We want our own motor for the axes of small CNC machines: a two-phase closed-loop stepper motor, 1.8 degrees a step, that turns a ball screw or belt pulley directly. A 1,000-line encoder on the back tells the drive when a step is lost. Plan for 20,000 a year. It must hold 8 N m with 6 A in each phase and still give 2.5 N m at 1,000 rpm on a 68 V supply, with no more than 32 W lost in the windings, measured cold. The shaft takes 130 N sideways, 20 mm out from the mounting face, and 30 N along it, in or out. It runs in dusty shop air up to 40 °C. The machine's covers keep coolant off.

It bolts to a NEMA 34 mount: 86 mm square flange, four 6.5 mm holes on a 69.6 mm square, 60 mm pilot 2 mm high. The shaft is 14 mm h6 and ends 40 mm from the mounting face, with a DIN 6885 key 5 mm wide and 25 long, and an M5 thread in its end for the pulley's screw. Behind the mounting face we have 145 mm. Everything stays inside the 86 mm square, except that the cables may come out on one side, up to 62 mm from the shaft's centre. Keep it under 4.5 kg. The drive is a separate box. It takes a 2 x 2 power plug of 4.2 mm pitch and a male high-density 15-pin D plug, supplies 5 V, and reads channels A and B with their complements. It has no index input.

We're motor builders with our own winding and assembly line. Our toolroom only looks after plain two-part moulds and dies, without slides, and nobody on the line has time to shim or set gaps by hand.

**Design reasoning**

**What the brief asks of the structure**

- Holding: 8 N m at the shaft, and the same reaction through the stator into the flange.
- Side load: 130 N at 20 mm from the flange. With bearing centres at 10.0 and 107.0 mm behind the mounting face, the front bearing carries 130 x 127 / 97 = 170 N and the rear one 40 N.
- Speed: 1,000 rpm with 50 rotor teeth is 50 x 16.7 = 833 Hz in the iron.

**Getting 8 N m out of an 86 mm square**

1. *The stack is the housing.* A tube round the stator would cost iron: a 3 mm wall would cut the yoke from about 5.5 to 2.5 mm. So the sheets have the outline of the body, 85.5 mm across, and are clamped between two end caps. Relieved corners leave room for the mounting screws.

2. *Fifty teeth, eight poles.* Four current states on 50 teeth give 360 / 200 = 1.8 degrees. Poles 45 degrees apart are 6.25 tooth pitches apart, so neighbours stand a quarter pitch off and belong to different phases.

3. *Two magnets.* One ring magnet of 45 x 18.1 mm has a face of 1,333 mm2. Alone, it would have to feed two cores 34 mm long. Two rings feed four cores of 17 mm, so each length of core gets twice the magnet. The cores beside a magnet stand half a pitch apart. Like poles of the two magnets face each other, so the two middle cores may touch.

4. *A non-magnetic shaft.* It runs through cores of opposite polarity, and carbon steel would short the magnets. It is stainless steel 303.

5. *Eighteen turns a coil.* The 0.9 mm copper lies in layers of 7, 5 and 6 turns. Neighbouring coils keep a lane of 5 mm for the winding needle. A phase has 72 turns, 14.3 m of wire: 0.39 ohm, or 0.41 with leads. The loss is 2 x 6² x 0.41 = 30 W. With an estimated 21 mWb of magnet flux linked by each phase, torque is 50 x 0.021 x 6 x √2 = 8.9 N m before saturation. More turns would hold harder but run slower: at 1,000 rpm the winding already generates 50 x 104.7 x 0.021 = 110 V against a 68 V supply.

6. *Sheets of 0.46 mm steel DC01.* It punches well and carries high flux. Silicon steel would lose less at 833 Hz and is the fallback if the heat run fails.

**Keeping an air gap of 0.08 mm without setting it**

7. *Caps centre in the stator bore.* The tie screws can't centre them: M4 in 4.5 mm holes moves 0.25 mm each way, three times the gap. Each cap has a turned spigot of 47.97 mm for the 48 mm bore, on the same axis as its bearing pocket. Spigot play is 0.015 mm and bearing fit 0.01 mm. The side load bends even a plain 15 mm shaft by only 3,900 x 97² / (15.6 x 193,000 x 2,485) = 0.005 mm. That leaves 0.05 mm for bearing clearance and grinding error.

8. *6202 bearings, 15 x 35 x 11.* A 14 mm shaft end must pass through, and 15 is the next standard bore. 170 N is about 2 % of the bearing's dynamic rating of some 7.7 kN.

9. *The rear bearing is fixed and the front one floats.* The stack is gauged only to half a sheet, 0.23 mm. With the front bearing fixed, that error would reach the encoder. So a circlip keeps the rear outer ring in its pocket, and a wave washer at the front ring presses the whole rotor back against that pocket's floor: 1.1 mm of squeeze x 50 N/mm = 55 N. Over the tolerances of stack, caps and shaft at least 38 N remain, more than the 30 N pull.

10. *Four M4 x 105 tie screws.* At about 1.9 kN each, friction carries 4 x 1,900 x 0.15 x 0.041 m = 47 N m against 8.

**An encoder in 15 mm**

11. The rear cap ends 115 mm behind the mounting face, which leaves 30 mm. A housed encoder would need a coupling and alignment within that. A bare reflective disc and a reader on a board fit under a cover 15 mm long. The disc hub slides up to a shaft shoulder and the board lies on three cast studs, so the 1.75 mm gap needs no setting. Two cast pegs place the reader under the track. The track radius is 17.97 mm: 1,000 lines at 225 an inch. A line driver on the same board is to add the complements of A and B; it isn't in the model yet.

**Cables that get pulled**

12. Both 7 mm jackets leave under a hood on one flat side. Ribs in the hood and in a saddle below close to 5.8 mm, a bite of 0.6 mm a side. One moulding with closed cable holes would need slides and threading; two halves need neither. The motor leads are soldered to a ring board behind the coils, and the encoder lead has a small plug.

**How the pieces are made**

- Caps and encoder cover: die-cast aluminium A380, painted. At this volume casting beats milling from block, and only faces, fits and the circlip's groove are turned. Holes across the draw are drilled, which avoids slides.
- Stator and rotor sheets: stamped. The stator stack is welded in eight grooves. Rotor sheets clinch into packs in the die.
- Insulators, hood and saddle: glass-filled PA6 in two-part moulds.
- Slot liners: 0.25 mm PET film, die-cut and folded.
- Shaft, spacers and disc hub: turned; the shaft's seats are ground.
- Boards: FR4.
- Bought: bearings, magnets, wave washer, circlip, key, screws, code disc, reader, connectors.

**Order of assembly**

1. Gauge and weld the stator; fit liners and insulators; wind, add the ring board, solder, varnish.
2. Bond cores, blank magnets and spacers on the shaft, grind the rotor, press on the front bearing.
3. Fit the rear bearing and circlip in the rear cap, and press it onto the shaft by a sleeve through the 26 mm opening.
4. Lower the stator over the rotor, which isn't magnetic yet and so isn't pulled across the gap. Add wave washer, front cap and tie screws.
5. Magnetise the closed motor.
6. Fit encoder board and disc, plug in the encoder cable and fit the cover. Set the saddle on, lay in both cables, solder the motor leads and fit the hood, then key, labels and power plug.

For service the hood comes off first, since two of its screws enter the cover; then the cover frees the encoder. The magnetised motor isn't opened in the field.

**Check against the brief**

- 8 N m at 6 A: 8.9 before saturation, a little over 8 estimated; to be tested. If it falls short, the stack must grow into the 15 mm of length still free, by 8 mm at most to keep the winding within 32 W.
- 2.5 N m at 1,000 rpm: about 3 estimated; to be tested. This is the price of 68 V.
- 1.8 degrees, 1,000 lines: met.
- 32 W: met by calculation, 30 W.
- 130 N and 30 N: met. Bending is 3,900 / 332 = 12 MPa in the 15 mm journal. Even tripled for a sharp step that is 36 MPa, against a fatigue limit of about 200 MPa for 303. The 30 N stay below the washer's least preload of 38 N, and a push inward lands on the rear pocket's floor.
- 40 °C air: to be tested. The winding should rise about 63 K, to 103 °C, and the housing reach about 90 °C against the reader's 115 °C. There is no thermal cut-out. Metal at 90 °C burns a hand on a brief touch, so before release the machine's covers must be shown to keep fingers off the motor as well as coolant, and the heat run must be passed under them.
- Dust: to be tested. The bearings are shielded, but 1 mm stays open round the shaft and there is no shaft seal. If dust gets in, the front bearing must become a sealed 6202-2RS, which has the same size.
- NEMA 34 mount and shaft end: met in size, with four 6.5 mm holes on 69.6 mm, a 60 x 2 mm pilot and a 14 mm shaft end with 5 x 25 mm key and M5 thread. The h6 must still go on the shaft's drawing.
- 145 mm: met, 130. Inside the 86 mm square: met, the flange is the widest place. Cable side 62 mm: met, 54.8 over the hood and about 60 over the cables where they bow up in front of it.
- 4.5 kg: met by estimate, 3.8 to 4.0.
- Drive plugs and signals: met for both plugs and for A and B. The complements stay open until the line driver is on the encoder board.
- Two-part tools: met, castings and mouldings draw along one line and cross holes are drilled.
- No hand setting: met in the layout. The encoder gap rests on as-cast studs, so their spread must be measured on first castings.
- 20,000 a year: the processes suit it; not costed.

There is no brake, so a vertical axis needs its own. The model shows the motor alone and has neither the machine's covers nor such a brake.

design.py (build123d, millimetres) builds the pieces and their assembly, and ends with product, the parts list, where each made piece names the folder of its shop programs. Its other words: bodies: what moves as one, the first standing still; joins: how the copies of a body hold; joints: a tree, each at 0 in the pose drawn; flexible: thin and springy; cables: drawn only; order: each copy with the way it comes from, and how far; show: about six seconds of the product at work; stands: false if it is held, hung or bolted down; mounted: what a wall, door or bench holds; part_of: the larger machine; in_place: wound, tied or threaded where it sits; yearly: how many are made in a year; spec: the ratings, loads, sizes and flows of such a product; drives: what moves each axis; tools: tool points with their payload. Part 1 of 2:

FILE: design.py
"""NEMA 34 closed-loop hybrid stepper motor: 8 N m, two phases, 1.8 degree steps, 1000-line optical encoder.

Motor pieces are built about Z, which runs from the flange to the encoder; Y is up, toward the cable hood.
"""
from functools import cache
from math import copysign, cos, radians, sin, tan

from build123d import *


# Flange and shaft end, NEMA 34
FRAME, FLANGE_T, FLANGE_R = 86, 10, 5.5
BOLT_SQUARE, BOLT_HOLE = 69.6, 6.5
PILOT_D, PILOT_H = 60, 2
OUTPUT_D, OUTPUT_L = 14, 40
KEY_W, KEY_L, KEYWAY_DEPTH = 5, 25, 3  # DIN 6885 key, form AB
KEYWAY_W = KEY_W - 0.03  # P9
END_THREAD, END_THREAD_L, END_DRILL_L = 5, 10, 14  # depths
END_CHAMFER, END_SINK_D = 0.5, 5.8
KEY_ANGLE = 8

# Body
BODY, RELIEF, LOBE_R, RELIEF_R = 85.5, 28.5, 4, 5
FRONT_L, REAR_L, COVER_L = 20, 15, 15
FRONT_DRAFT, REAR_DRAFT, CORE_DRAFT, PIN_DRAFT = 1.5, 2, 3, 4
STOCK, EDGE, CAST_R, TIP_R = 0.5, 0.3, 1.5, 0.6
CAVITY_R = 39.5  # room for the coil ends
TIE_AT, TIE_D, TIE_L, TIE_HOLE = (-24.5, 38.5), 4, 105, 4.5
TIE_SINK_D, BLEND_R = 5, 0.5
NOTCH_W, NOTCH_DEPTH = 9.4, 5
DISH_R, DISH_DEPTH, DISH_RIB, DISH_DRAFT = (19.5, 26), 2.5, 3, 10
FRONT_HOLE, REAR_HOLE = 17, 26  # the rear one lets a press sleeve reach the bearing's inner ring
SCREW_D, SCREW_HOLE = 2.5, 2.9
LEAD_D, LEAD_L, COVER_THREAD_L = 3.1, 4.5, 6

# Stator
SHEET_T, STATOR_SHEETS = 0.46, 174  # the stack is gauged to its length within half a sheet, whatever the count
BORE, AIR_GAP = 48, 0.08
POLES, POLE_W, POLE_TEETH = 8, 11, 6
SLOT_BACK, SHOE, SLOT_MOUTH, SLOT_CORNER = 37, 27.5, 2.6, 1.2
ROTOR_TEETH, GAP_W, GAP_DEPTH = 50, 1.8, 1.3
TOOTH_PITCH = 360 / ROTOR_TEETH
STACK_L = STATOR_SHEETS * SHEET_T
SEAM_AT, SEAM_R, SEAM_DEPTH = 17.25, 6.5, 0.5  # grooves for the stack's weld seams

# Slot liners, insulators and coils
LINER_T, LINER_PLAY, LINER_CUFF, LINER_MOUTH = 0.25, 0.03, 1, 2.8
LINER_L = STACK_L + 2 * LINER_CUFF
PLATE_T, SADDLE_H, WALL_H, WALL_DRAFT = 1.2, 2.2, 7.5, 1
INNER_WALL, OUTER_WALL = (25.5, 27), (37.2, 38.7)
POST_R, POST_D, POST_H, POST_TIP = 37.6, 2.4, 11.4, 1.4
LUG_R, LUG_W, LUG_H, LUG_PLAY, PEG_HOLE, PEG_L = 40, 3.4, 4, 0.1, 2.5, 3  # each insulator keys its cap to the stack
DIAMOND, DIAMOND_R, LUG_RELIEF = (2.4, 1.8), 0.5, 0.25  # the second peg, across and along the line of the pegs, and its slimmer lug
COPPER_D, ENAMEL = 0.9, 0.02
WIRE_D, WIRE_PITCH = COPPER_D + 2 * ENAMEL, 1
# 7 + 5 + 6 turns leave a lane of 5 for the winding needle. A phase of four coils has 0.41 ohm with its leads, 4.2 mH and 21 mWb from the magnets
START_ROW, LAYER_ENDS = 8.3, (1, 6, 0)
FIRST_ROW, FIRST_LAYER, COIL_CORNER, LEAD_H = 27.3, 6.3, 1.8, 9.8
LAST_LAYER = FIRST_LAYER + (len(LAYER_ENDS) - 1) * WIRE_PITCH
START_LEAD, FINISH_LEAD = (FIRST_ROW + START_ROW * WIRE_PITCH, LAST_LAYER), (FIRST_ROW, -LAST_LAYER)
CLEAT_W, CLEAT_L, CLEAT_LIP, CLEAT_GROOVE = 2.8, (2.6, 1.8), 0.2, 1  # the groove narrows to the copper's size and pinches the wire

# Rotor and bearings
ROTOR_D, CORE_SHEETS = BORE - 2 * AIR_GAP, 37  # each core is stacked to its length within half a sheet
CORE_L = CORE_SHEETS * SHEET_T
CORE_TURNS = (180, 0, 0, 180)  # north, south, south, north: a core turned over is half a tooth pitch off
MAGNET_D, MAGNET_T = 45, 2.5
SEAT_D, SEAT_PLAY, SEAT_KEYWAY, TAB_PLAY = 18, 0.03, 7.65, 0.05
INTERLOCK_R, INTERLOCK_D, INTERLOCK_H, INTERLOCK_GRIP, MARK_D = 16, 3, 0.25, 0.02, 2.5
BEARING_BORE, BEARING_D, BEARING_W, INNER_RING_D = 15, 35, 11, 21.4  # 6202-2Z
BALL_TRACK_D, BALL_D = 25.25, 5.95
JOURNAL_D, POCKET_D = BEARING_BORE + 0.01, BEARING_D + 0.02  # m5 and H7
SPIGOT_D, SPIGOT_L, BOSS_R = BORE - 0.03, 2, 24.5
SPACER_D, SPACER_BORE, FRONT_SPACER_L, REAR_SPACER_L = 21, 15.08, 7.5, 4
CIRCLIP_T, CIRCLIP_W, CIRCLIP_LUG, CIRCLIP_GAP, GROOVE_D, GROOVE_W, END_FLOAT = 1.5, 3.4, 5.4, 8, 37, 1.6, 0.05  # DIN 472, 35 x 1.5
WASHER_D, WASHER_BORE, WASHER_T = 34.5, 27.7, 0.4
# 50 N a millimetre: 55 N of preload, and 38 to 73 N at 1100 MPa or less over the tolerance of stack, caps and shaft
WASHER_FREE, WASHER_GAP, WASHER_SQUEEZE = 3.1, 2, 0.3
FRONT_FLOOR, REAR_FLOOR, REAR_POCKET, FRONT_RELIEF_D, COUNTERBORE_D = 4, 12, 12.5, 29, 41
NECK_D, STUB_D, STUB_PLAY, STUB_FLAT, CENTRE_D = 10, 8, 0.02, 3.5, 3

# Places along the axis, from the flange face. The rear bearing is held both ways, so that the stack's length
# doesn't reach the encoder's gap; the front one floats on the wave washer
REAR_AT = FRONT_L + STACK_L
COVER_AT = REAR_AT + REAR_L
WASHER_AT = 2.5
FRONT_BEARING_AT = WASHER_AT + WASHER_GAP
REAR_BEARING_AT = REAR_AT + REAR_POCKET - BEARING_W
CIRCLIP_AT = REAR_BEARING_AT - END_FLOAT - CIRCLIP_T
ROTOR_AT = FRONT_BEARING_AT + BEARING_W + FRONT_SPACER_L
SEAT_END = REAR_BEARING_AT - REAR_SPACER_L  # 1.5 past the cores, so that both spacers bear on the shaft's shoulders
JOURNAL_END = REAR_BEARING_AT + BEARING_W + EDGE
MAGNET_AT = [ROTOR_AT + CORE_L, ROTOR_AT + 3 * CORE_L + MAGNET_T]
CORE_AT = [at + step for at in MAGNET_AT for step in (-CORE_L, MAGNET_T)]

# Connection board
BOARD_T = 1.6
RING_R, TAB_W, TAB_TOP, POST_NOTCH_D = (26, 38.3), 14.2, 42.2, 2.3
LAND_X, LAND_Y = {"B+": -5.1, "A+": -1.7, "A-": 1.7, "B-": 5.1}, 39.8
LEAD_HOLE, LEAD_NOTCH_W, LEAD_NOTCH_L = 1.3, 16, 13  # the notch lets a soldering iron reach the lands

# Encoder
STUD_R, STUD_ANGLES, STUD_D, STUD_H = 27.5, (45, 135, 270), 6, 1
BOARD_D, BOARD_BORE, BOARD_HOLE, BOARD_PEG_D = 64, 13, 2.7, 3.1
BOARD_AT = COVER_AT + STUD_H
BOARD_TOP = BOARD_AT + BOARD_T
READER, TRACK_R, READER_GAP = (4, 4, 1.05), 17.97, 1.75  # 1000 lines at 225 lines an inch
DISC_D, DISC_T = 42, 0.5
DISC_AT = BOARD_TOP + READER[2] + READER_GAP
HUB_D, HUB_L, HUB_PILOT_D, HUB_PILOT_L, SET_SCREW = 18, 5, 12, 1.2, (3, 5)
HUB_AT = DISC_AT + DISC_T
SHAFT_END = HUB_AT + HUB_L - EDGE
SOCKET, SOCKET_Y, SOCKET_PITCH = (10.75, 4.05, 4.25), 27.5, 1.25  # JST GH, six ways, side entry
PLUG, PLUG_IN = (8.75, 5.7, 3.05), 3.2

# Encoder cover
COVER_R, COVER_FLOOR, LIP_W, LIP_H, LIP_PLAY = 39, 2, 2.2, 1.5, 0.25
COVER_SCREW_AT, COVER_SEAT, COVER_BORE = (22.5, 36.5), 7, 5.5
COVER_NOTCH_W, COVER_NOTCH_L = 12, 8.5

# Cable hood: X across, Y along the motor from the rear cap's face, Z up
HOOD_W, HOOD_TOP_W, HOOD_H, HOOD_SIDE_H, HOOD_BACK_H = 36, 23, 12, 4, 6.5
HOOD_FRONT, HOOD_BACK, HOOD_TOP_BACK = -3, 27, 22.5
HOOD_WALL, HOOD_DRAFT, HOOD_SEAT = 2, 1, 3
HOOD_SCREW_X, HOOD_SCREW_Y, HOOD_POCKET_W, HOOD_POCKET_WALL = 14, (4, 19), 5.6, 1.5
CABLE_D, CABLE_X, CABLE_Z = 7, 4.3, 5.2
WINDOW_W = 18

# Cable clamp: ribs of hood and saddle meet at the cables' middle and bite 0.6 into the jackets
GRIP_D, GRIP_AT, GRIP_T = 5.8, (1, 4), 1.5
SADDLE_W, SADDLE_END, SADDLE_T, SADDLE_PLAY, KEEL_H = 19, 5, 1.5, 0.1, 3

# Labels
LABEL_T = 0.1
TYPE_LABEL, TYPE_LABEL_AT = (41, 15), (57.5, 2)
WARNING_LABEL, WARNING_LABEL_AT = (14, 25), (COVER_L / 2, 0)

# Plugs: Z toward the mate
DSUB_FLANGE, DSUB_BODY, DSUB_RELIEF_L = (34, 14, 3), (20, 14, 19), 10
DSUB_PLATE, DSUB_SHELL, DSUB_SCREWS = (30.8, 12.5, 0.8), (17.7, 9.2, 5.9), 25  # D-sub, shell size E
BARREL_D, BARREL_L, KNOB_D, KNOB_L, JACK_D = 7.5, 12, 7, 16.5, 2.85  # 4-40 UNC
KNOB_FLUTES, DIMPLES, DIMPLE_PITCH = 16, 3, 4
POWER_PITCH, POWER_BODY, POWER_SILO = 4.2, (9.6, 9.6, 10), (3.7, 9.6)  # Mini-Fit, two by two
SLEEVE_D, SLEEVE_L, CORE_D, SIGNAL_D = 8.2, 20, 1.8, 0.9

UP = (Align.CENTER, Align.CENTER, Align.MIN)
DOWN = (Align.CENTER, Align.CENTER, Align.MAX)


def slope(angle):
    return tan(radians(angle))


def turned(point, angle):
    """A point of the XY plane, turned about the axis."""
    a = radians(angle)
    return point[0] * cos(a) - point[1] * sin(a), point[0] * sin(a) + point[1] * cos(a)


def fourfold(point):
    return [turned(point, 90 * k) for k in range(4)]


TIES, SPARE_HOLES = fourfold(TIE_AT), fourfold((-TIE_AT[0], TIE_AT[1]))
BOLTS, COVER_SCREWS = fourfold((BOLT_SQUARE / 2, BOLT_SQUARE / 2)), fourfold(COVER_SCREW_AT)
STUDS = [turned((STUD_R, 0), angle) for angle in STUD_ANGLES]
BOARD_PEGS = [(-STUD_R, 0), (STUD_R, 0)]
INTERLOCKS, MARK_AT = fourfold(turned((INTERLOCK_R, 0), 45)), (0, INTERLOCK_R)
POLE_ANGLES = [360 / POLES * k for k in range(POLES)]
SLOT_ANGLES = [angle + 180 / POLES for angle in POLE_ANGLES]
LUG_ANGLES = [SLOT_ANGLES[0], SLOT_ANGLES[3]]
PEG_HOLES = [turned((LUG_R, 0), angle) for angle in SLOT_ANGLES]
GAP_ANGLES = [pole + TOOTH_PITCH * (k - POLE_TEETH / 2) for pole in POLE_ANGLES for k in range(1, POLE_TEETH)]
SEAMS = [at for side in (-1, 1) for at in fourfold((side * SEAM_AT, BODY / 2 + SEAM_R - SEAM_DEPTH))]
# The teeth stand a quarter pitch off the tab, so that a sheet turned over is half a pitch off
ROTOR_GAP_ANGLES = [TOOTH_PITCH * (k + 0.25) for k in range(ROTOR_TEETH)]
HOOD_SCREWS = [(side * HOOD_SCREW_X, y) for y in HOOD_SCREW_Y for side in (-1, 1)]
# The hood's seat lies on the draft of rear cap and cover; here as seen from the rear cap
HOOD_SEAT_PLANE = Plane((0, BODY / 2, 0), (-1, 0, 0), (0, cos(radians(REAR_DRAFT)), sin(radians(REAR_DRAFT))))


def drafted(sketch, start, end, angle):
    """A prism on the sketch that stands at z = start and narrows by the draft angle toward z = end."""
    with BuildPart() as prism:
        extrude(sketch, abs(end - start), dir=(0, 0, 1))
        draft(prism.faces().sort_by(Axis.Z)[1:-1], Plane.XY, angle)
    return Pos(0, 0, start) * (prism.part if end > start else prism.part.mirror(Plane.XY))


def spun(*points):
    """The solid of revolution of a half section of (radius, z) or (radius, z, fillet) points."""
    with BuildPart() as solid:
        with BuildSketch(Plane.XZ) as section:
            Polygon(*[point[:2] for point in points], align=None)
            for r, z, radius in (point for point in points if len(point) == 3):
                fillet(section.vertices().sort_by_distance((r, z, 0))[0], radius)
        revolve(axis=Axis.Z)
    return solid.part


def pin(diameter, start, end, angle=PIN_DRAFT, blind=False):
    """A core pin or stud, of that diameter at z = start and narrower toward z = end; a blind one has a rounded tip."""
    tip = (diameter / 2 - abs(end - start) * slope(angle), end)
    return spun((0, start), (diameter / 2, start), (*tip, TIP_R) if blind else tip, (0, end))


def recess(sketch, start, end, angle):
    """The steel that forms a drafted pocket, with a radius round its floor."""
    with BuildPart() as steel:
        add(drafted(sketch, start, end, angle))
        fillet(steel.edges().group_by(Axis.Z)[-1 if end > start else 0], TIP_R)
    return steel.part


def tapped(diameter, pitch, thread_l, drill_l):
    """A blind tapped hole that runs down from z = 0."""
    core = (diameter - pitch) / 2
    return spun((0, 0), (diameter / 2, 0), (diameter / 2, -thread_l), (core, -thread_l), (core, -drill_l), (0, -drill_l - core / slope(59)))


def countersink(diameter):
    """A 90 degree sink that runs down from z = 0."""
    return spun((0, 0), (diameter / 2, 0), (0, -diameter / 2))


def rounded_box(width, height, radius):
    with BuildSketch() as outline:
        RectangleRounded(width, height, radius)
    return outline.sketch


def open_notch(width, at, reach):
    """A round-ended notch about a point, which runs out that far along Y."""
    with BuildSketch() as outline:
        with Locations((at[0], at[1] + reach / 2)):
            SlotCenterToCenter(abs(reach), width, rotation=90)
    return outline.sketch


def tie_notch():
    """The notch for a tie screw's head, with a blend at each side of its mouth."""
    with BuildSketch() as outline:
        add(open_notch(NOTCH_W, TIE_AT, NOTCH_W / 2 + 1))
        with Locations((TIE_AT[0], FRAME / 2)):
            RectangleRounded(NOTCH_W + 8, NOTCH_W, CAST_R, align=(Align.CENTER, Align.MIN))
        fillet([v for v in outline.vertices() if abs(v.Y - FRAME / 2) < 0.01 and abs(v.X - TIE_AT[0]) < NOTCH_W / 2 + 0.01], CAST_R)
    return outline.sketch


def lug_outline(angle, grow=0.0):
    """An insulator's lug, or grown its keyway in a cap."""
    return Rot(0, 0, angle - 90) * open_notch(LUG_W + 2 * grow, (0, LUG_R), -0.8)


def body_outline(grow=0.0):
    """The section of the body: a square whose corners are relieved for the mounting bolts."""
    size, relief = BODY + 2 * grow, RELIEF + grow
    with BuildSketch() as outline:
        Rectangle(size, size)
        with GridLocations(size, size, 2, 2):
            Rectangle(size - 2 * relief, size - 2 * relief, mode=Mode.SUBTRACT)
        fillet(outline.vertices().filter_by(lambda v: max(abs(v.X), abs(v.Y)) > relief + 1), LOBE_R + grow)
        fillet(outline.vertices().filter_by(lambda v: max(abs(v.X), abs(v.Y)) < relief + 1), RELIEF_R - grow)
    return outline.sketch


def slot_outline(inset=0.0):
    """The winding slot on the X axis, without its mouth."""
    side = POLE_W / 2 + inset
    edge = lambda x: x * slope(180 / POLES) - side / cos(radians(180 / POLES))
    near, far = SHOE + inset, SLOT_BACK - inset
    with BuildSketch() as outline:
        Polygon((near, -edge(near)), (far, -edge(far)), (far, edge(far)), (near, edge(near)), align=None)
        fillet(outline.vertices(), SLOT_CORNER - inset)
    return outline.sketch


def dish_outline():
    """One of the four curved pockets in the pilot."""
    with BuildSketch() as outline:
        Circle(DISH_R[1])
        Circle(DISH_R[0], mode=Mode.SUBTRACT)
        with Locations((DISH_RIB / 2, DISH_RIB / 2)):
            Rectangle(PILOT_D, PILOT_D, align=Align.MIN, mode=Mode.INTERSECT)
        fillet(outline.vertices(), CAST_R)
    return outline.sketch


def keyway(angle, start, end):
    """Takes an insulator's lug; it opens into the cap's hollow, and is cast with the face's stock on."""
    return recess(lug_outline(angle, LUG_PLAY + STOCK * slope(CORE_DRAFT)), start, end, CORE_DRAFT)


@cache
def front_casting():
    """The front cap as it leaves the die, which parts behind the flange."""
    rim, top, seat = FRONT_L + STOCK, FRONT_L + SPIGOT_L, FRONT_BEARING_AT + BEARING_W + EDGE
    lean = lambda start, end: abs(end - start) * slope(CORE_DRAFT)
    pocket = POCKET_D / 2 - EDGE
    with BuildPart() as cap:
        add(drafted(rounded_box(FRAME, FRAME, FLANGE_R), FLANGE_T, -STOCK, FRONT_DRAFT))
        add(drafted(body_outline((FRAME - BODY) / 2), FLANGE_T, rim, FRONT_DRAFT))
        add(pin(PILOT_D + 2 * STOCK, -STOCK, -PILOT_H))
        add(pin(2 * BOSS_R + 2 * lean(rim, top), rim, top, CORE_DRAFT))
        # Room for the coil ends, round the centring ring
        add(spun((BOSS_R, top), (BOSS_R + lean(top, FRONT_FLOOR), FRONT_FLOOR, CAST_R),
                 (CAVITY_R - lean(rim, FRONT_FLOOR), FRONT_FLOOR, CAST_R), (CAVITY_R + lean(rim, top), top)), mode=Mode.SUBTRACT)
        # Counterbore, bearing pocket, relief for the inner ring and shaft opening
        floor, relief = WASHER_AT + STOCK, WASHER_AT - 1
        add(spun((0, top), (COUNTERBORE_D / 2, top), (COUNTERBORE_D / 2 - lean(top, seat), seat, 1), (pocket, seat),
                 (pocket - lean(seat, floor), floor, 0.8), (FRONT_RELIEF_D / 2, floor), (FRONT_RELIEF_D / 2 - EDGE, relief, 0.8),
                 (FRONT_HOLE / 2 + EDGE, relief), (FRONT_HOLE / 2, -PILOT_H), (0, -PILOT_H)), mode=Mode.SUBTRACT)
        with PolarLocations(0, 4, start_angle=45):
            add(recess(dish_outline(), -PILOT_H, DISH_DEPTH - PILOT_H, DISH_DRAFT), mode=Mode.SUBTRACT)
        fillet(cap.faces().sort_by(Axis.Z)[0].edges().filter_by(lambda e: Vector(*tuple(e @ 0)[:2]).length < DISH_R[1] + 1), BLEND_R)
        with PolarLocations(0, 4):
            add(recess(tie_notch(), -STOCK, NOTCH_DEPTH, CORE_DRAFT), mode=Mode.SUBTRACT)
        for angle in LUG_ANGLES:
            add(keyway(-angle, rim, FRONT_L - LUG_H - 1), mode=Mode.SUBTRACT)
        # Cored leads for the drills, and pockets that lighten the other four lobes
        with Locations(BOLTS):
            add(pin(BOLT_HOLE - STOCK, -STOCK, FLANGE_T, CORE_DRAFT), mode=Mode.SUBTRACT)
        with Locations(TIES):
            add(pin(TIE_HOLE - EDGE, rim, FLANGE_T + 1, CORE_DRAFT, blind=True), mode=Mode.SUBTRACT)
        with Locations(SPARE_HOLES):
            add(pin(TIE_HOLE + STOCK, rim, NOTCH_DEPTH, CORE_DRAFT, blind=True), mode=Mode.SUBTRACT)
    return cap.part


def make_front_cap():
    top, seat = FRONT_L + SPIGOT_L, FRONT_BEARING_AT + BEARING_W + EDGE
    with BuildPart() as cap:
        add(front_casting())
        # Mounting face and pilot
        add(spun((FRAME, 0), (PILOT_D / 2, 0), (PILOT_D / 2, EDGE - PILOT_H), (PILOT_D / 2 - 2 * EDGE, -PILOT_H - EDGE),
                 (FRAME, -PILOT_H - EDGE)), mode=Mode.SUBTRACT)
        # Stator face and the spigot that centres in the stator bore
        add(spun((FRAME, FRONT_L), (SPIGOT_D / 2, FRONT_L), (SPIGOT_D / 2, top - EDGE), (SPIGOT_D / 2 - 2 * EDGE, top + EDGE),
                 (FRAME, top + EDGE)), mode=Mode.SUBTRACT)
        # Pocket for wave washer and bearing
        add(spun((0, WASHER_AT), (POCKET_D / 2, WASHER_AT), (POCKET_D / 2, seat - STOCK),
                 (POCKET_D / 2 + 2 * STOCK, seat + STOCK), (0, seat + STOCK)), mode=Mode.SUBTRACT)
        with Locations(BOLTS):
            Cylinder(BOLT_HOLE / 2, FLANGE_T, align=UP, mode=Mode.SUBTRACT)
            add(Rot(180, 0, 0) * countersink(BOLT_HOLE + 2 * EDGE), mode=Mode.SUBTRACT)
        with Locations(TIES):
            Cylinder(TIE_HOLE / 2, FRONT_L, align=UP, mode=Mode.SUBTRACT)
    return cap.part


def hood_holes(y, depth=9):
    """The two tapped holes for the hood's screws at that place along it."""
    with BuildPart() as holes:
        with Locations(HOOD_SEAT_PLANE):
            with Locations((-HOOD_SCREW_X, y, 1), (HOOD_SCREW_X, y, 1)):
                Cylinder(SCREW_D / 2, depth + 1, align=DOWN)
    return holes.part


def lead_notch(width, start, end):
    """A notch through the top wall that is open at z = start."""
    return Pos(0, CAVITY_R) * drafted(rounded_box(width, 14, 1), start, end, CORE_DRAFT)


@cache
def rear_casting():
    """The rear cap as it leaves the die, which parts at the stator face."""
    lean = lambda start, end: abs(end - start) * slope(CORE_DRAFT)
    pocket, floor, lip = POCKET_D / 2 - EDGE, REAR_POCKET - STOCK, COVER_R - LIP_PLAY
    with BuildPart() as cap:
        add(drafted(body_outline(STOCK * slope(REAR_DRAFT)), -STOCK, REAR_L, REAR_DRAFT))
        fillet(cap.edges().group_by(Axis.Z)[-1], BLEND_R)
        add(pin(2 * BOSS_R + 2 * lean(STOCK, SPIGOT_L), -STOCK, -SPIGOT_L, CORE_DRAFT))
        # Room for the coil ends and the connection board
        add(spun((BOSS_R, -SPIGOT_L), (BOSS_R + lean(-SPIGOT_L, REAR_FLOOR), REAR_FLOOR, CAST_R),
                 (CAVITY_R - lean(-STOCK, REAR_FLOOR), REAR_FLOOR, CAST_R), (CAVITY_R + lean(STOCK, SPIGOT_L), -SPIGOT_L)), mode=Mode.SUBTRACT)
        # Bearing pocket and shaft opening
        add(spun((0, -SPIGOT_L), (pocket, -SPIGOT_L), (pocket - lean(-SPIGOT_L, floor), floor, 0.8), (REAR_HOLE / 2 + EDGE, floor),
                 (REAR_HOLE / 2, REAR_L), (0, REAR_L)), mode=Mode.SUBTRACT)
        add(lead_notch(LEAD_NOTCH_W, -STOCK, LEAD_NOTCH_L), mode=Mode.SUBTRACT)
        for angle in LUG_ANGLES:
            add(keyway(angle, -STOCK, LUG_H + 1), mode=Mode.SUBTRACT)
        # Lip that centres the cover, with a lug that enters the cover's notch, so that it fits one way only
        add(spun((lip - LIP_W, REAR_L), (lip, REAR_L), (lip - EDGE, REAR_L + LIP_H), (lip - LIP_W + EDGE, REAR_L + LIP_H)))
        with Locations((0, CAVITY_R - EDGE)):
            add(drafted(rounded_box(COVER_NOTCH_W - 2 * LIP_PLAY, 2 * LIP_W, 1), REAR_L, REAR_L + LIP_H, 7))
        # Studs that carry the encoder board, and pegs that locate it
        with Locations(STUDS):
            add(pin(STUD_D + STOCK, REAR_L, REAR_L + STUD_H, 7))
        with Locations(BOARD_PEGS):
            add(pin(BOARD_PEG_D, REAR_L, REAR_L + STUD_H + BOARD_T + TIP_R, blind=True))
        # Cored leads for the tie screws' holes, and pockets that lighten the other four lobes
        with Locations(TIES):
            add(pin(LEAD_D, -STOCK, LEAD_L, CORE_DRAFT, blind=True), mode=Mode.SUBTRACT)
            add(pin(LEAD_D, REAR_L, REAR_L - LEAD_L, CORE_DRAFT, blind=True), mode=Mode.SUBTRACT)
        with Locations(COVER_SCREWS):
            add(pin(TIE_D, -STOCK, REAR_L - COVER_THREAD_L, CORE_DRAFT, blind=True), mode=Mode.SUBTRACT)
    return cap.part


def make_rear_cap():
    with BuildPart() as cap:
        add(rear_casting())
        add(spun((FRAME, 0), (SPIGOT_D / 2, 0), (SPIGOT_D / 2, EDGE - SPIGOT_L), (SPIGOT_D / 2 - 2 * EDGE, -SPIGOT_L - EDGE),
                 (FRAME, -SPIGOT_L - EDGE)), mode=Mode.SUBTRACT)
        add(spun((0, REAR_POCKET), (POCKET_D / 2, REAR_POCKET), (POCKET_D / 2, STOCK - SPIGOT_L),
                 (POCKET_D / 2 + 2 * STOCK, -SPIGOT_L - STOCK), (0, -SPIGOT_L - STOCK)), mode=Mode.SUBTRACT)
        with Locations((0, 0, CIRCLIP_AT - REAR_AT)):
            Cylinder(GROOVE_D / 2, GROOVE_W, align=UP, mode=Mode.SUBTRACT)
        with Locations(TIES):
            Cylinder(TIE_D / 2, REAR_L, align=UP, mode=Mode.SUBTRACT)
            add(Rot(180, 0, 0) * countersink(TIE_SINK_D), mode=Mode.SUBTRACT)
        with Locations([(x, y, REAR_L) for x, y in COVER_SCREWS]):
            Cylinder(SCREW_D / 2, COVER_THREAD_L + 1, align=DOWN, mode=Mode.SUBTRACT)
        with Locations([(x, y, REAR_L + STUD_H) for x, y in STUDS]):
            Cylinder(SCREW_D / 2, 6, align=DOWN, mode=Mode.SUBTRACT)
        add(hood_holes(HOOD_SCREW_Y[0]), mode=Mode.SUBTRACT)
    return cap.part


@cache
def cover_casting():
    """The encoder cover as it leaves the die."""
    depth = COVER_L - COVER_FLOOR
    with BuildPart() as cover:
        add(drafted(body_outline(-REAR_L * slope(REAR_DRAFT)), 0, COVER_L, REAR_DRAFT))
        fillet(cover.edges().group_by(Axis.Z)[-1], BLEND_R)
        add(spun((0, 0), (COVER_R, 0), (COVER_R - depth * slope(CORE_DRAFT), depth, CAST_R), (0, depth)), mode=Mode.SUBTRACT)
        add(lead_notch(COVER_NOTCH_W, 0, COVER_NOTCH_L), mode=Mode.SUBTRACT)
        with Locations(COVER_SCREWS):
            add(pin(COVER_BORE + 2 * (COVER_L - COVER_SEAT) * slope(PIN_DRAFT), COVER_L, COVER_SEAT), mode=Mode.SUBTRACT)
            add(pin(SCREW_HOLE + 2 * COVER_SEAT * slope(PIN_DRAFT), 0, COVER_SEAT), mode=Mode.SUBTRACT)
        with Locations(TIES):
            add(pin(TIE_D, 0, depth - 2, CORE_DRAFT, blind=True), mode=Mode.SUBTRACT)
    return cover.part


def make_encoder_cover():
    with BuildPart() as cover:
        add(cover_casting())
        add(Pos(0, 0, -REAR_L) * hood_holes(HOOD_SCREW_Y[1]), mode=Mode.SUBTRACT)
    return cover.part


def make_stator_sheet():
    with BuildPart() as sheet:
        with BuildSketch():
            add(body_outline())
            Circle(BORE / 2, mode=Mode.SUBTRACT)
            with PolarLocations(0, POLES, start_angle=SLOT_ANGLES[0]):
                add(slot_outline(), mode=Mode.SUBTRACT)
            with PolarLocations((BORE / 2 + SHOE) / 2, POLES, start_angle=SLOT_ANGLES[0]):
                Rectangle(SHOE - BORE / 2 + 2, SLOT_MOUTH, mode=Mode.SUBTRACT)
            with Locations([Rot(0, 0, angle) * Pos(BORE / 2, 0) for angle in GAP_ANGLES]):
                SlotOverall(2 * GAP_DEPTH, GAP_W, mode=Mode.SUBTRACT)
            with Locations(TIES + SPARE_HOLES):
                Circle(TIE_HOLE / 2, mode=Mode.SUBTRACT)
            with Locations(PEG_HOLES):
                Circle(PEG_HOLE / 2, mode=Mode.SUBTRACT)
            with Locations(SEAMS):
                Circle(SEAM_R, mode=Mode.SUBTRACT)
        extrude(amount=SHEET_T)
    return sheet.part


def rotor_bore():
    """With the tab that drives the shaft by its long keyway."""
    with BuildSketch() as bore:
        Circle(SEAT_D / 2)
        with Locations((SEAT_KEYWAY + 3 * TAB_PLAY, 0)):
            RectangleRounded(KEY_W, KEY_W - TAB_PLAY, EDGE, align=(Align.MIN, Align.CENTER), mode=Mode.SUBTRACT)
    return bore.sketch


def rotor_outline():
    """With a hole off the tab's line, which shows which way up a core lies."""
    with BuildSketch() as outline:
        Circle(ROTOR_D / 2)
        with PolarLocations(ROTOR_D / 2, ROTOR_TEETH, start_angle=ROTOR_GAP_ANGLES[0]):
            SlotOverall(2 * GAP_DEPTH, GAP_W, mode=Mode.SUBTRACT)
        add(rotor_bore(), mode=Mode.SUBTRACT)
        with Locations(MARK_AT):
            Circle(MARK_D / 2, mode=Mode.SUBTRACT)
    return outline.sketch


def make_rotor_sheet():
    """Four half-sheared pegs lock it into the next sheet."""
    with BuildPart() as sheet:
        extrude(rotor_outline(), SHEET_T / 2, both=True)
        with Locations([(x, y, SHEET_T / 2) for x, y in INTERLOCKS]):
            Cylinder((INTERLOCK_D + INTERLOCK_GRIP) / 2, INTERLOCK_H, align=UP)
        with Locations([(x, y, -SHEET_T / 2) for x, y in INTERLOCKS]):
            Cylinder(INTERLOCK_D / 2, INTERLOCK_H, align=UP, mode=Mode.SUBTRACT)
    return sheet.part


def make_rotor_end_sheet():
    """Pierced where the others have pegs, so that one core parts from the next; its chamfer leads the rotor into the stator."""
    rim, top = ROTOR_D / 2, SHEET_T / 2
    with BuildPart() as sheet:
        extrude(rotor_outline(), top, both=True)
        with Locations(INTERLOCKS):
            Hole(INTERLOCK_D / 2)
        add(spun((rim - 2 * EDGE, top + EDGE), (rim + EDGE, top - 2 * EDGE), (rim + EDGE, top + EDGE)), mode=Mode.SUBTRACT)
    return sheet.part


def make_slot_liner():
    """Folded film that lies on the iron, open toward the bore for the winding needle; its cuffs stand in the insulators."""
    with BuildPart() as liner:
        with BuildSketch():
            add(slot_outline(LINER_PLAY))
            add(slot_outline(LINER_PLAY + LINER_T), mode=Mode.SUBTRACT)
            with Locations((SHOE, 0)):
                Rectangle(2, LINER_MOUTH, mode=Mode.SUBTRACT)
        extrude(amount=LINER_L / 2, both=True)
    return liner.part


def slot_window():
    """The opening in an insulator's plate over the slot on the X axis."""
    return drafted(slot_outline(), 0, PLATE_T, WALL_DRAFT / 2)


def cleat(lead, length, way):
    """A rib on the wall with a groove, open toward the coil, in which the winder lays a coil end; way is 1 at the outer wall and -1 at the inner."""
    with BuildPart() as rib:
        with Locations((lead[0] + way * (length / 2 - CLEAT_LIP), lead[1])):
            add(drafted(rounded_box(length, CLEAT_W, EDGE), 0, WALL_H, WALL_DRAFT / 2))
    groove = Pos(*lead) * Rot(0, 0, 90 * way) * drafted(open_notch(CLEAT_GROOVE, (0, 0), 1), WALL_H, PLATE_T, WALL_DRAFT / 2)
    return rib.part, groove


def diamond_peg():
    """Relieved toward the round peg, so that it only keeps the insulator from turning about that one."""
    across, along = (size / 2 - DIAMOND_R for size in DIAMOND)
    with BuildSketch() as outline:
        Polygon((across, 0), (0, along), (-across, 0), (0, -along), align=None, rotation=sum(LUG_ANGLES) / 2)
        offset(amount=DIAMOND_R)
    with BuildPart() as peg:
        add(drafted(outline.sketch, 0, -PEG_L, WALL_DRAFT))
        fillet(peg.edges().group_by(Axis.Z)[0], EDGE)
    return peg.part


def make_insulator():
    lean = WALL_H * slope(WALL_DRAFT)
    with BuildPart() as insulator:
        with BuildSketch():
            Circle(OUTER_WALL[1])
            Circle(INNER_WALL[0], mode=Mode.SUBTRACT)
        extrude(amount=PLATE_T)
        for inner, outer in (INNER_WALL, OUTER_WALL):
            add(spun((inner, PLATE_T), (outer, PLATE_T), (outer - lean, WALL_H), (inner + lean, WALL_H)))
        # Saddles that carry the wire round the pole ends
        with BuildPart(mode=Mode.PRIVATE) as saddle:
            with BuildSketch(Plane.YZ.offset(INNER_WALL[0] + 0.6)) as section:
                Rectangle(POLE_W - EDGE, SADDLE_H, align=(Align.CENTER, Align.MIN))
                fillet(section.vertices().group_by(Axis.Y)[-1], SADDLE_H - PLATE_T - 0.1)
            extrude(amount=OUTER_WALL[0] - INNER_WALL[0])
        with PolarLocations(0, POLES):
            add(saddle.part)
            for rib, groove in (cleat(FINISH_LEAD, CLEAT_L[0], -1), cleat(START_LEAD, CLEAT_L[1], 1)):
                add(rib)
                add(groove, mode=Mode.SUBTRACT)
        # Pointed posts, which line the connection board up before it reaches the coil ends
        shoulder = POST_H - POST_TIP
        with PolarLocations(POST_R, POLES, start_angle=SLOT_ANGLES[0]):
            add(spun((0, 0), (POST_D / 2, 0), (POST_D / 2 - shoulder * slope(WALL_DRAFT), shoulder), (POST_D / 4, POST_H), (0, POST_H)))
        # Lugs for the cap's keyways, each over a peg that enters the stack. The round peg locates, and its lug clocks the cap;
        # the diamond peg and its lug leave room for the moulding's shrinkage
        pegs = pin(PEG_HOLE - LUG_PLAY / 2, 0, -PEG_L, WALL_DRAFT, blind=True), diamond_peg()
        for angle, peg, relief in zip(LUG_ANGLES, pegs, (0, LUG_RELIEF)):
            add(drafted(lug_outline(angle, -relief), 0, LUG_H, CORE_DRAFT))
            with Locations(turned((LUG_R, 0), angle)):
                add(peg)
        # Windows for the liners, and mouths for the winding needle
        flare = 2 * WALL_H * slope(WALL_DRAFT / 2)
        with PolarLocations(0, POLES, start_angle=SLOT_ANGLES[0]):
            add(slot_window(), mode=Mode.SUBTRACT)
            add(Pos(SHOE, 0) * drafted(rounded_box(8, LINER_MOUTH + flare, 0.6), WALL_H, 0, WALL_DRAFT / 2), mode=Mode.SUBTRACT)
    return insulator.part


def coil_corners():
    """The wire's way round the pole on the X axis, from the start lead to the finish lead: (corner, bend radius, step along the pole).

    It moves on by a row in the two front corners of each turn, and out by a layer at the rear. Each lead has a row of its own."""
    def corner(row, layer, side, end, step=0, out=0):
        rise = layer * WIRE_PITCH
        at = (FIRST_ROW + row * WIRE_PITCH, side * (FIRST_LAYER + rise + out * WIRE_PITCH), end * (STACK_L / 2 + SADDLE_H + WIRE_D / 2 + rise))
        return Vector(at), COIL_CORNER + rise, step * WIRE_PITCH

    lead = STACK_L / 2 + LEAD_H
    corners, row = [(Vector(*START_LEAD, lead), 0, 0)], START_ROW
    for layer, last in enumerate(LAYER_ENDS):
        while row != last:
            after = round(row + copysign(1, last - row))
            half, out = (after - row) / 2, len(LAYER_ENDS) - 1 if row == START_ROW else 0
            corners += [corner(row, layer, 1, -1, half, out), corner(row + half, layer, -1, -1, half)]
            row = after
            corners += [corner(row, layer, -1, 1), corner(row, layer, 1, 1, out=row == last)]
    return corners[:-2] + [(Vector(*FINISH_LEAD, lead), 0, 0)]


def make_coil():
    corners = coil_corners()
    with BuildPart() as coil:
        with BuildLine() as wire:
            at = corners[0][0]
            for (here, radius, step), (after, _, _) in zip(corners[1:], corners[2:]):
                shifted = here + Vector(step, 0, 0)
                way_in, way_out = (here - at).normalized(), (after - shifted).normalized()
                start, end = here - way_in * radius, shifted + way_out * radius
                Line(at, start)
                if step:
                    Spline([start + way_in * radius * sin(radians(a)) + way_out * radius * (1 - cos(radians(a))) + Vector(step * a / 90, 0, 0)
                            for a in range(0, 91, 10)], tangents=[way_in, way_out])
                else:
                    TangentArc(start, end, tangent=way_in)
                at = end
            Line(at, corners[-1][0])
        with BuildSketch(Plane(corners[0][0])):
            Circle(WIRE_D / 2)
        sweep(path=wire.wire(), clean=False)
    return coil.part


def ring_outline():
    """The connection board without its lead holes."""
    with BuildSketch() as outline:
        Circle(RING_R[1])
        with Locations((0, TAB_TOP - 4)):
            RectangleRounded(TAB_W, 8, 1)
        Circle(RING_R[0], mode=Mode.SUBTRACT)
        with PolarLocations(POST_R + 1, POLES, start_angle=SLOT_ANGLES[0]):
            SlotCenterToCenter(2, POST_NOTCH_D, mode=Mode.SUBTRACT)
        fillet([v for v in outline.vertices() if abs(abs(v.X) - TAB_W / 2) < 0.01 and v.Y < RING_R[1]], 1)
    return outline.sketch


def make_connection_board():
    with BuildPart() as board:
        with BuildSketch():
            add(ring_outline())
            with Locations([turned(lead, angle) for angle in POLE_ANGLES for lead in (START_LEAD, FINISH_LEAD)] + [(x, LAND_Y) for x in LAND_X.values()]):
                Circle(LEAD_HOLE / 2, mode=Mode.SUBTRACT)
        extrude(amount=BOARD_T)
    return board.part


def make_encoder_board():
    with BuildPart() as board:
        with BuildSketch():
            Circle(BOARD_D / 2)
            Circle(BOARD_BORE / 2, mode=Mode.SUBTRACT)
            with Locations(STUDS):
                Circle(BOARD_HOLE / 2, mode=Mode.SUBTRACT)
            with Locations(BOARD_PEGS):
                Circle(BOARD_PEG_D / 2, mode=Mode.SUBTRACT)
        extrude(amount=BOARD_T)
    return board.part


# Diameter, start and end of each step of the shaft
SHAFT_STEPS = [(OUTPUT_D, -OUTPUT_L, -PILOT_H), (JOURNAL_D, -PILOT_H, ROTOR_AT), (SEAT_D - SEAT_PLAY, ROTOR_AT, SEAT_END),
               (JOURNAL_D, SEAT_END, JOURNAL_END), (NECK_D, JOURNAL_END, HUB_AT - HUB_PILOT_L),
               (STUB_D - STUB_PLAY, HUB_AT - HUB_PILOT_L, SHAFT_END)]
SHAFT_LEADS = [END_CHAMFER, (JOURNAL_D - OUTPUT_D) / 2, EDGE, EDGE, EDGE, EDGE]


def make_shaft():
    with BuildPart() as shaft:
        for k, (diameter, start, end) in enumerate(SHAFT_STEPS):
            # Each step has a lead-in at the end from which its part goes on
            r, lead = diameter / 2, SHAFT_LEADS[k]
            front = [(r - lead, start), (r, start + lead)] if k < 2 else [(r, start)]
            back = [(r, end)] if k < 2 else [(r, end - lead), (r - lead, end)]
            add(spun((0, start), *front, *back, (0, end)))
        with Locations(Plane.YX.offset(OUTPUT_L)):
            add(tapped(END_THREAD, 0.8, END_THREAD_L, END_DRILL_L), mode=Mode.SUBTRACT)
            Cone(0, END_SINK_D / 2, END_SINK_D / 2, align=DOWN, mode=Mode.SUBTRACT)
        with Locations((0, 0, SHAFT_END)):
            Cone(0, CENTRE_D / 2, CENTRE_D / 2, align=DOWN, mode=Mode.SUBTRACT)
        # Keyway of the output end, keyway for the rotor sheets and flat for the encoder's set screw
        with BuildSketch(Plane.YZ.offset(OUTPUT_D / 2 - KEYWAY_DEPTH)):
            with Locations((0, -OUTPUT_L)):
                SlotOverall(2 * KEY_L, KEYWAY_W, rotation=90)
        extrude(amount=OUTPUT_D, mode=Mode.SUBTRACT)
        with Locations((SEAT_KEYWAY, 0, (ROTOR_AT + SEAT_END) / 2)):
            Box(SEAT_D, KEY_W, SEAT_END - ROTOR_AT, align=(Align.MIN, Align.CENTER, Align.CENTER), mode=Mode.SUBTRACT)
        with Locations((STUB_FLAT, 0, HUB_AT)):
            Box(STUB_D, STUB_D, HUB_L, align=(Align.MIN, Align.CENTER, Align.MIN), mode=Mode.SUBTRACT)
    return shaft.part


def spacer(length):
    with BuildPart() as ring:
        with BuildSketch():
            Circle(SPACER_D / 2)
            Circle(SPACER_BORE / 2, mode=Mode.SUBTRACT)
        extrude(amount=length)
        chamfer(ring.edges().filter_by(GeomType.CIRCLE), EDGE)
    return ring.part


def make_front_spacer():
    return spacer(FRONT_SPACER_L)


def make_rear_spacer():
    return spacer(REAR_SPACER_L)


def make_disc_hub():
    pilot = HUB_PILOT_D / 2 - STUB_PLAY
    with BuildPart() as hub:
        add(spun((STUB_D / 2 + EDGE, -HUB_PILOT_L), (pilot - EDGE, -HUB_PILOT_L), (pilot, EDGE - HUB_PILOT_L), (pilot, 0), (HUB_D / 2, 0),
                 (HUB_D / 2, HUB_L - EDGE), (HUB_D / 2 - EDGE, HUB_L), (STUB_D / 2, HUB_L), (STUB_D / 2, EDGE - HUB_PILOT_L)))
        with BuildSketch(Plane.YZ):
            with Locations((0, HUB_L / 2)):
                Circle(SET_SCREW[0] / 2)
        extrude(amount=HUB_D, mode=Mode.SUBTRACT)
    return hub.part


def hood_shape(inset, base):
    """The hood's outside, or with an inset its inside: sloping sides and a sloping back on a low upright rim."""
    def profile(foot, knee_h, top):
        points = [(foot, 0), (foot - knee_h * slope(HOOD_DRAFT), knee_h), (top, HOOD_H)]
        return [(foot - base * slope(HOOD_DRAFT), base), *points[1:]]

    with BuildPart() as shape:
        with BuildSketch(Plane.XZ):
            side = profile(HOOD_W / 2, HOOD_SIDE_H, HOOD_TOP_W / 2)
            Polygon(*side, *[(-x, z) for x, z in side[::-1]], align=None)
            if inset:
                offset(amount=-inset, kind=Kind.INTERSECTION)
        extrude(amount=HOOD_W, both=True)
        with BuildSketch(Plane.YZ):
            Polygon(*profile(HOOD_BACK, HOOD_BACK_H, HOOD_TOP_BACK), (HOOD_FRONT + HOOD_H * slope(HOOD_DRAFT), HOOD_H),
                    (HOOD_FRONT + base * slope(HOOD_DRAFT), base), align=None)
            if inset:
                offset(amount=-inset, kind=Kind.INTERSECTION)
        extrude(amount=HOOD_W, both=True, mode=Mode.INTERSECT)
    return shape.part


def hood_pockets(grow, floor):
    """The four square screw pockets, open to the sides."""
    width = HOOD_POCKET_W + 2 * grow + 2 * (HOOD_H - HOOD_SEAT) * slope(HOOD_DRAFT)
    with BuildPart() as pockets:
        with Locations([Pos(x, y) * Rot(0, 0, -90 if x > 0 else 90) for x, y in HOOD_SCREWS]):
            add(Pos(0, width / 2) * drafted(rounded_box(width, 2 * width, 0.8 + grow), HOOD_H, floor, HOOD_DRAFT))
    return pockets.part


def cable_ways(diameter, start, end):
    """Both cables' ways through the clamp, from y = start to y = end."""
    with BuildPart() as ways:
        with BuildSketch(Plane.XZ.offset(-end)):
            with Locations((-CABLE_X, CABLE_Z), (CABLE_X, CABLE_Z)):
                Circle(diameter / 2)
        extrude(amount=end - start)
    return ways.part


def grip_ribs(width, root, thickness):
    """The two ribs of one half of the clamp, which reach from z = root to the cables' middle."""
    with BuildPart() as ribs:
        with Locations([(0, y) for y in GRIP_AT]):
            add(drafted(rounded_box(width, thickness, EDGE), root, CABLE_Z, HOOD_DRAFT))
        add(cable_ways(GRIP_D, HOOD_FRONT, SADDLE_END), mode=Mode.SUBTRACT)
    return ribs.part


def hood_room():
    """The inside of the hood with the upper half of the clamp."""
    with BuildPart() as room:
        add(hood_shape(HOOD_WALL, -HOOD_WALL))
        add(hood_pockets(HOOD_POCKET_WALL, -1), mode=Mode.SUBTRACT)
        # The corners beside the saddle are filled up to the pockets, and cored from below
        with Locations([(side * (SADDLE_W / 2 + 5), 0) for side in (-1, 1)]):
            add(drafted(rounded_box(10, 2 * HOOD_SCREW_Y[0], 0.5), HOOD_H, -1, HOOD_DRAFT), mode=Mode.SUBTRACT)
        with GridLocations(2 * HOOD_SCREW_X - 2, 0, 2, 1):
            add(Pos(0, HOOD_FRONT + HOOD_WALL + 0.1) * drafted(rounded_box(3, 1.4, 0.5), 0, HOOD_H / 2, HOOD_DRAFT))
        add(grip_ribs(HOOD_W, HOOD_H, GRIP_T + 0.1), mode=Mode.SUBTRACT)
        # Stops behind the saddle
        with Locations([(side * SADDLE_W / 2, SADDLE_END + GRIP_T / 2) for side in (-1, 1)]):
            add(drafted(rounded_box(2.6, GRIP_T + 0.2, 0.5), HOOD_H, -1, HOOD_DRAFT), mode=Mode.SUBTRACT)
        # Window for the saddle's nose, and the cables' ways above it
        with BuildSketch(Plane.XZ.offset(-HOOD_FRONT)):
            Trapezoid(WINDOW_W, CABLE_Z, 90 - HOOD_DRAFT, align=(Align.CENTER, Align.MIN))
        extrude(amount=HOOD_WALL + 1, both=True)
        add(cable_ways(CABLE_D, HOOD_FRONT - 1, 0))
    return room.part


def make_cable_hood():
    with BuildPart() as hood:
        add(hood_shape(0, 0))
        add(hood_room(), mode=Mode.SUBTRACT)
        add(hood_pockets(0, HOOD_SEAT), mode=Mode.SUBTRACT)
        with Locations(HOOD_SCREWS):
            Cylinder(SCREW_HOLE / 2, HOOD_SEAT, align=UP, mode=Mode.SUBTRACT)
    return hood.part


def make_cable_saddle():
    """The lower half of the clamp, in the hood's frame. It bridges the rear cap's notch, and its front keel bears on the stator's end face."""
    inside = HOOD_FRONT + HOOD_WALL + SADDLE_PLAY
    with BuildPart() as saddle:
        with BuildSketch():
            with Locations((0, inside)):
                RectangleRounded(SADDLE_W, SADDLE_END - inside, 0.5, align=(Align.CENTER, Align.MIN))
        extrude(amount=SADDLE_T)
        # Nose that closes the hood's window
        with Locations((0, HOOD_FRONT + (HOOD_WALL + EDGE) / 2)):
            add(drafted(rounded_box(WINDOW_W - 2 * SADDLE_PLAY, HOOD_WALL + EDGE, EDGE), 0, CABLE_Z, HOOD_DRAFT))
        add(cable_ways(CABLE_D, HOOD_FRONT - 1, 0), mode=Mode.SUBTRACT)
        add(grip_ribs(SADDLE_W - 2 * SADDLE_PLAY, 0, GRIP_T))
        with Locations([(0, y) for y in GRIP_AT]):
            add(drafted(rounded_box(LEAD_NOTCH_W - 1, GRIP_T, EDGE), 0, -KEEL_H, HOOD_DRAFT))
    return saddle.part


def label(size):
    with BuildPart() as film:
        extrude(rounded_box(*size, 1), LABEL_T)
    return film.part


def make_type_label():
    return label(TYPE_LABEL)


def make_warning_label():
    return label(WARNING_LABEL)


# Bought parts

def tube(outside, bore, length):
    with BuildPart() as ring:
        with BuildSketch():
            Circle(outside / 2)
            Circle(bore / 2, mode=Mode.SUBTRACT)
        extrude(amount=length)
    return ring.part


def pan_screw(d, length):
    """With a cross recess; the small ones are ISO 7045, and the tie screw has the head of JIS B 1111."""
    head_d, head_h = {SCREW_D: (5, 2.1), TIE_D: (7, 2.6)}[d]
    with BuildPart() as screw:
        add(spun((0, -length), (0.38 * d, -length), (d / 2, 0.12 * d - length), (d / 2, 0), (head_d / 2, 0),
                 (head_d / 2, 0.8 * head_h, 0.45 * head_h), (0.3 * head_d, head_h), (0, head_h)))
        for plane in (Plane.XZ, Plane.YZ):
            with BuildSketch(plane):
                Polygon((-0.55 * d, head_h), (-0.15 * d, 0.3 * head_h), (0.15 * d, 0.3 * head_h), (0.55 * d, head_h), align=None)
            extrude(amount=0.11 * d, both=True, mode=Mode.SUBTRACT)
    return screw.part


def make_tie_screw():
    return pan_screw(TIE_D, TIE_L)


def make_cover_screw():
    return pan_screw(SCREW_D, 12)


def make_hood_screw():
    return pan_screw(SCREW_D, 8)


def make_board_screw():
    return pan_screw(SCREW_D, 5)


def make_set_screw():
    d, length = SET_SCREW
    with BuildPart() as screw:
        add(spun((0, 0), (d / 2, 0), (d / 2, 0.36 - length), (d / 2 - 0.36, -length), (0, -length)))
        with BuildSketch():
            RegularPolygon(0.75, 6, major_radius=False)
        extrude(amount=-1.6, mode=Mode.SUBTRACT)
    return screw.part


def make_bearing_inner_ring():
    with BuildPart() as ring:
        add(tube(INNER_RING_D, BEARING_BORE, BEARING_W))
        with Locations((0, 0, BEARING_W / 2)):
            Torus(BALL_TRACK_D / 2, BALL_D / 2 + 0.01, mode=Mode.SUBTRACT)
    return ring.part

def make_bearing_outer_ring():
    """With the balls and both shields."""
    bore, land, r = INNER_RING_D / 2 + 0.25, BEARING_D / 2 - 3, BEARING_D / 2
    with BuildPart() as ring:
        add(spun((bore, EDGE), (land, EDGE), (land, 0), (r, 0, 0.6), (r, BEARING_W, 0.6), (land, BEARING_W), (land, BEARING_W - EDGE), (bore, BEARING_W - EDGE)))
        with Locations((0, 0, BEARING_W / 2)):
            Torus(BALL_TRACK_D / 2, BALL_D / 2)
    return ring.part


def make_wave_washer():
    """Three waves."""
    # Drawn pressed down from its free height to a few tenths over its gap
    rise = (WASHER_GAP + WASHER_SQUEEZE - WASHER_T) / 2
    rims = [Edge.make_spline([(*turned((d / 2, 0), a), rise * (1 + cos(radians(3 * a)))) for a in range(0, 360, 10)], periodic=True)
            for d in (WASHER_BORE, WASHER_D)]
    with BuildPart() as washer:
        add(Solid.extrude(Face.make_surface_from_curves(*rims), (0, 0, WASHER_T)))
    return washer.part


def make_circlip():
    """As it sits in its groove."""
    rim = GROOVE_D / 2
    with BuildPart() as clip:
        with BuildSketch():
            Circle(rim)
            with Locations((0, CIRCLIP_W / 4)):
                Circle(rim - 0.75 * CIRCLIP_W, mode=Mode.SUBTRACT)
            eyes = [turned((rim - CIRCLIP_LUG / 2 - 0.1, 0), 90 + side * 24) for side in (-1, 1)]
            with Locations(eyes):
                Circle(CIRCLIP_LUG / 2 - 0.1)
                Circle(1.25, mode=Mode.SUBTRACT)
            with Locations((0, rim)):
                Rectangle(CIRCLIP_GAP, rim, mode=Mode.SUBTRACT)
        extrude(amount=CIRCLIP_T)
    return clip.part


def make_magnet():
    return tube(MAGNET_D, SEAT_D + 0.1, MAGNET_T)


def make_key():
    with BuildPart() as key:
        with BuildSketch():
            SlotOverall(2 * KEY_L, KEY_W, rotation=90)
            split(bisect_by=Plane.XZ, keep=Keep.BOTTOM)
        extrude(amount=KEY_W)
        chamfer(key.edges().group_by(Axis.Z)[-1], 0.25)
    return key.part


def make_code_disc():
    return tube(DISC_D, HUB_PILOT_D, DISC_T)


def make_reader():
    with BuildPart() as reader:
        Box(*READER, align=UP)
        # Windows of the emitter and of the detector
        with Locations((0, -1, READER[2]), (0, 1, READER[2])):
            Box(2.4, 1.4, 0.1, align=DOWN, mode=Mode.SUBTRACT)
    return reader.part


def make_encoder_socket():
    with BuildPart() as socket:
        Box(*SOCKET, align=UP)
        with Locations((0, SOCKET[1] / 2, SOCKET[2] / 2)):
            Box(PLUG[0], 2 * PLUG_IN, PLUG[2], mode=Mode.SUBTRACT)
        with Locations((0, SOCKET[1] / 2, SOCKET[2])):
            Box(3, 2 * PLUG_IN, SOCKET[2], mode=Mode.SUBTRACT)
    return socket.part


def make_encoder_plug():
    with BuildPart() as plug:
        Box(*PLUG, align=(Align.CENTER, Align.MIN, Align.CENTER))
        # Key and latch
        Box(2.8, PLUG[1], SOCKET[2] / 2, align=(Align.CENTER, Align.MIN, Align.MIN))
        with Locations(Plane.XZ.offset(-PLUG[1])):
            with GridLocations(SOCKET_PITCH, 0, 6, 1):
                Box(SIGNAL_D + 0.1, 1.4, 6, mode=Mode.SUBTRACT)
    return plug.part


def d_outline(inset):
    width, height, _ = DSUB_SHELL
    with BuildSketch() as outline:
        Trapezoid(width + 0.8 - 2 * inset, height - 2 * inset, 80)
        fillet(outline.vertices(), 2.6 - inset)
    return outline.sketch


def make_d_plug_body():
    width, thick, length = DSUB_BODY
    screws = [(-DSUB_SCREWS / 2, 0), (DSUB_SCREWS / 2, 0)]
    with BuildPart() as body:
        extrude(rounded_box(width, thick, 2), -length)
        fillet(body.edges().group_by(Axis.Z)[0], 1.2)
        extrude(rounded_box(*DSUB_FLANGE[:2], 2), -DSUB_FLANGE[2])
        with BuildSketch():
            SlotCenterToCenter(DSUB_SCREWS, BARREL_D)
        extrude(amount=-BARREL_L)
        # Sunk grip on each side, with ribs at its rear
        for side in (-1, 1):
            with Locations((0, side * thick / 2, -length / 2 - 0.5)):
                Box(11, 1, 14, mode=Mode.SUBTRACT)
                with Locations([(0, -side * 0.35, z) for z in (-5.8, -4.4, -3, -1.6)]):
                    Box(11, 0.5, 0.7)
        # Ribbed bend relief
        add(pin(10.4, -length, -length - DSUB_RELIEF_L, 5))
        for k in range(4):
            with Locations((0, 0, -length - 1.3 - 2 * k)):
                Torus(5.3 - 0.25 * k, 0.7)
        extrude(rounded_box(*DSUB_PLATE[:2], 1.2), -DSUB_PLATE[2], mode=Mode.SUBTRACT)
        with Locations(screws):
            Cylinder(JACK_D / 2 + 0.1, BARREL_L, align=DOWN, mode=Mode.SUBTRACT)
            with Locations((0, 0, -BARREL_L)):
                Cylinder(BARREL_D / 2 - 0.1, KNOB_L, align=DOWN, mode=Mode.SUBTRACT)
        with Locations((0, 0, -length + 4)):
            Cylinder(CABLE_D / 2, DSUB_RELIEF_L + 4, align=DOWN, mode=Mode.SUBTRACT)
    return body.part


def make_d_plug_shell():
    with BuildPart() as shell:
        extrude(rounded_box(*DSUB_PLATE[:2], 1.2), -DSUB_PLATE[2])
        extrude(d_outline(0), DSUB_SHELL[2], dir=(0, 0, 1))
        extrude(d_outline(0.4), DSUB_SHELL[2], both=True, mode=Mode.SUBTRACT)
        # Earthing dimples along both sides
        for side in (-1, 1):
            with Locations(Plane((0, side * DSUB_SHELL[1] / 2, DSUB_SHELL[2] / 2), (1, 0, 0), (0, side, 0))):
                with GridLocations(DIMPLE_PITCH, 0, DIMPLES, 1):
                    Cone(0.4, 0.8, 0.2, align=DOWN, mode=Mode.SUBTRACT)
        with GridLocations(DSUB_SCREWS, 0, 2, 1):
            Hole(JACK_D / 2 + 0.1)
    return shell.part


def make_d_plug_insert():
    """With its fifteen pins in three rows."""
    with BuildPart() as insert:
        extrude(d_outline(0.4), DSUB_PLATE[2], both=True)
        with Locations([(2.29 * (k - 2 + (0.25 if row else -0.25)), 1.98 * row) for row in (-1, 0, 1) for k in range(5)]):
            Cylinder(0.38, DSUB_SHELL[2] - 0.6, align=UP)
    return insert.part


def make_thumbscrew():
    with BuildPart() as screw:
        add(spun((0, 1), (JACK_D / 2, 1), (JACK_D / 2, -BARREL_L), (KNOB_D / 2, -BARREL_L, 0.8), (KNOB_D / 2, -BARREL_L - KNOB_L, 0.6), (0, -BARREL_L - KNOB_L)))
        with Locations((0, 0, -BARREL_L - KNOB_L)):
            Box(KNOB_D - 2, 0.8, 2, mode=Mode.SUBTRACT)
            with PolarLocations(KNOB_D / 2 + 0.2, KNOB_FLUTES, start_angle=180 / KNOB_FLUTES):
                Cylinder(0.4, KNOB_L - 2, align=UP, mode=Mode.SUBTRACT)
    return screw.part


def make_power_plug():
    width, _, length = POWER_BODY
    silo, silo_l = POWER_SILO
    with BuildPart() as plug:
        extrude(rounded_box(*POWER_BODY[:2], 0.5), length)
        with BuildSketch(Plane.XY.offset(length)) as silos:
            with GridLocations(POWER_PITCH, POWER_PITCH, 2, 2):
                Rectangle(silo, silo)
            # Two silos are bevelled as keys
            chamfer([v for face in silos.faces() if face.center().X * face.center().Y > 0 for v in face.vertices().group_by(Axis.Y)[0]], 0.9)
        extrude(amount=silo_l)
        # Latch
        with BuildSketch(Plane.YZ):
            Polygon(*[(width / 2 + y, z) for y, z in ((0, 7), (1.6, 7), (1.6, 1), (2.8, 1), (2.8, 16), (2, 17), (0.7, 15), (0.7, 14), (1.6, 14), (1.6, 9), (0, 9))], align=None)
        extrude(amount=1.7, both=True)
        with GridLocations(POWER_PITCH, POWER_PITCH, 2, 2):
            Hole(1.2)
    return plug.part


def make_power_contact():
    return tube(2.4, CORE_D, 14)


def make_shrink_sleeve():
    return tube(SLEEVE_D, CABLE_D, SLEEVE_L)


# Places in the product
AXIS_H = FRAME / 2
MOTOR = Plane((0, 0, AXIS_H), (-1, 0, 0), (0, 1, 0)).location
ROTOR = MOTOR * Rot(0, 0, 180 - KEY_ANGLE)
HOOD = MOTOR * Pos(0, 0, REAR_AT) * HOOD_SEAT_PLANE.location
COVER_SIDE = MOTOR * Pos(0, 0, REAR_AT) * Rot(0, 0, 90) * HOOD_SEAT_PLANE.location
ENCODER = MOTOR * Pos(0, 0, BOARD_TOP)
D_PLUG = Pos(68, 141, DSUB_FLANGE[0] / 2) * Rot(0, 0, 11) * Plane((0, 0, 0), (0, 0, 1), (0, 1, 0)).location
POWER_PLUG = Pos(49, 141, POWER_BODY[1] / 2) * Rot(0, 0, 10) * Plane((0, 0, 0), (0, 0, 1), (0, 1, 0)).location
SLEEVE = POWER_PLUG * Pos(0, 0, -SLEEVE_L - 7)
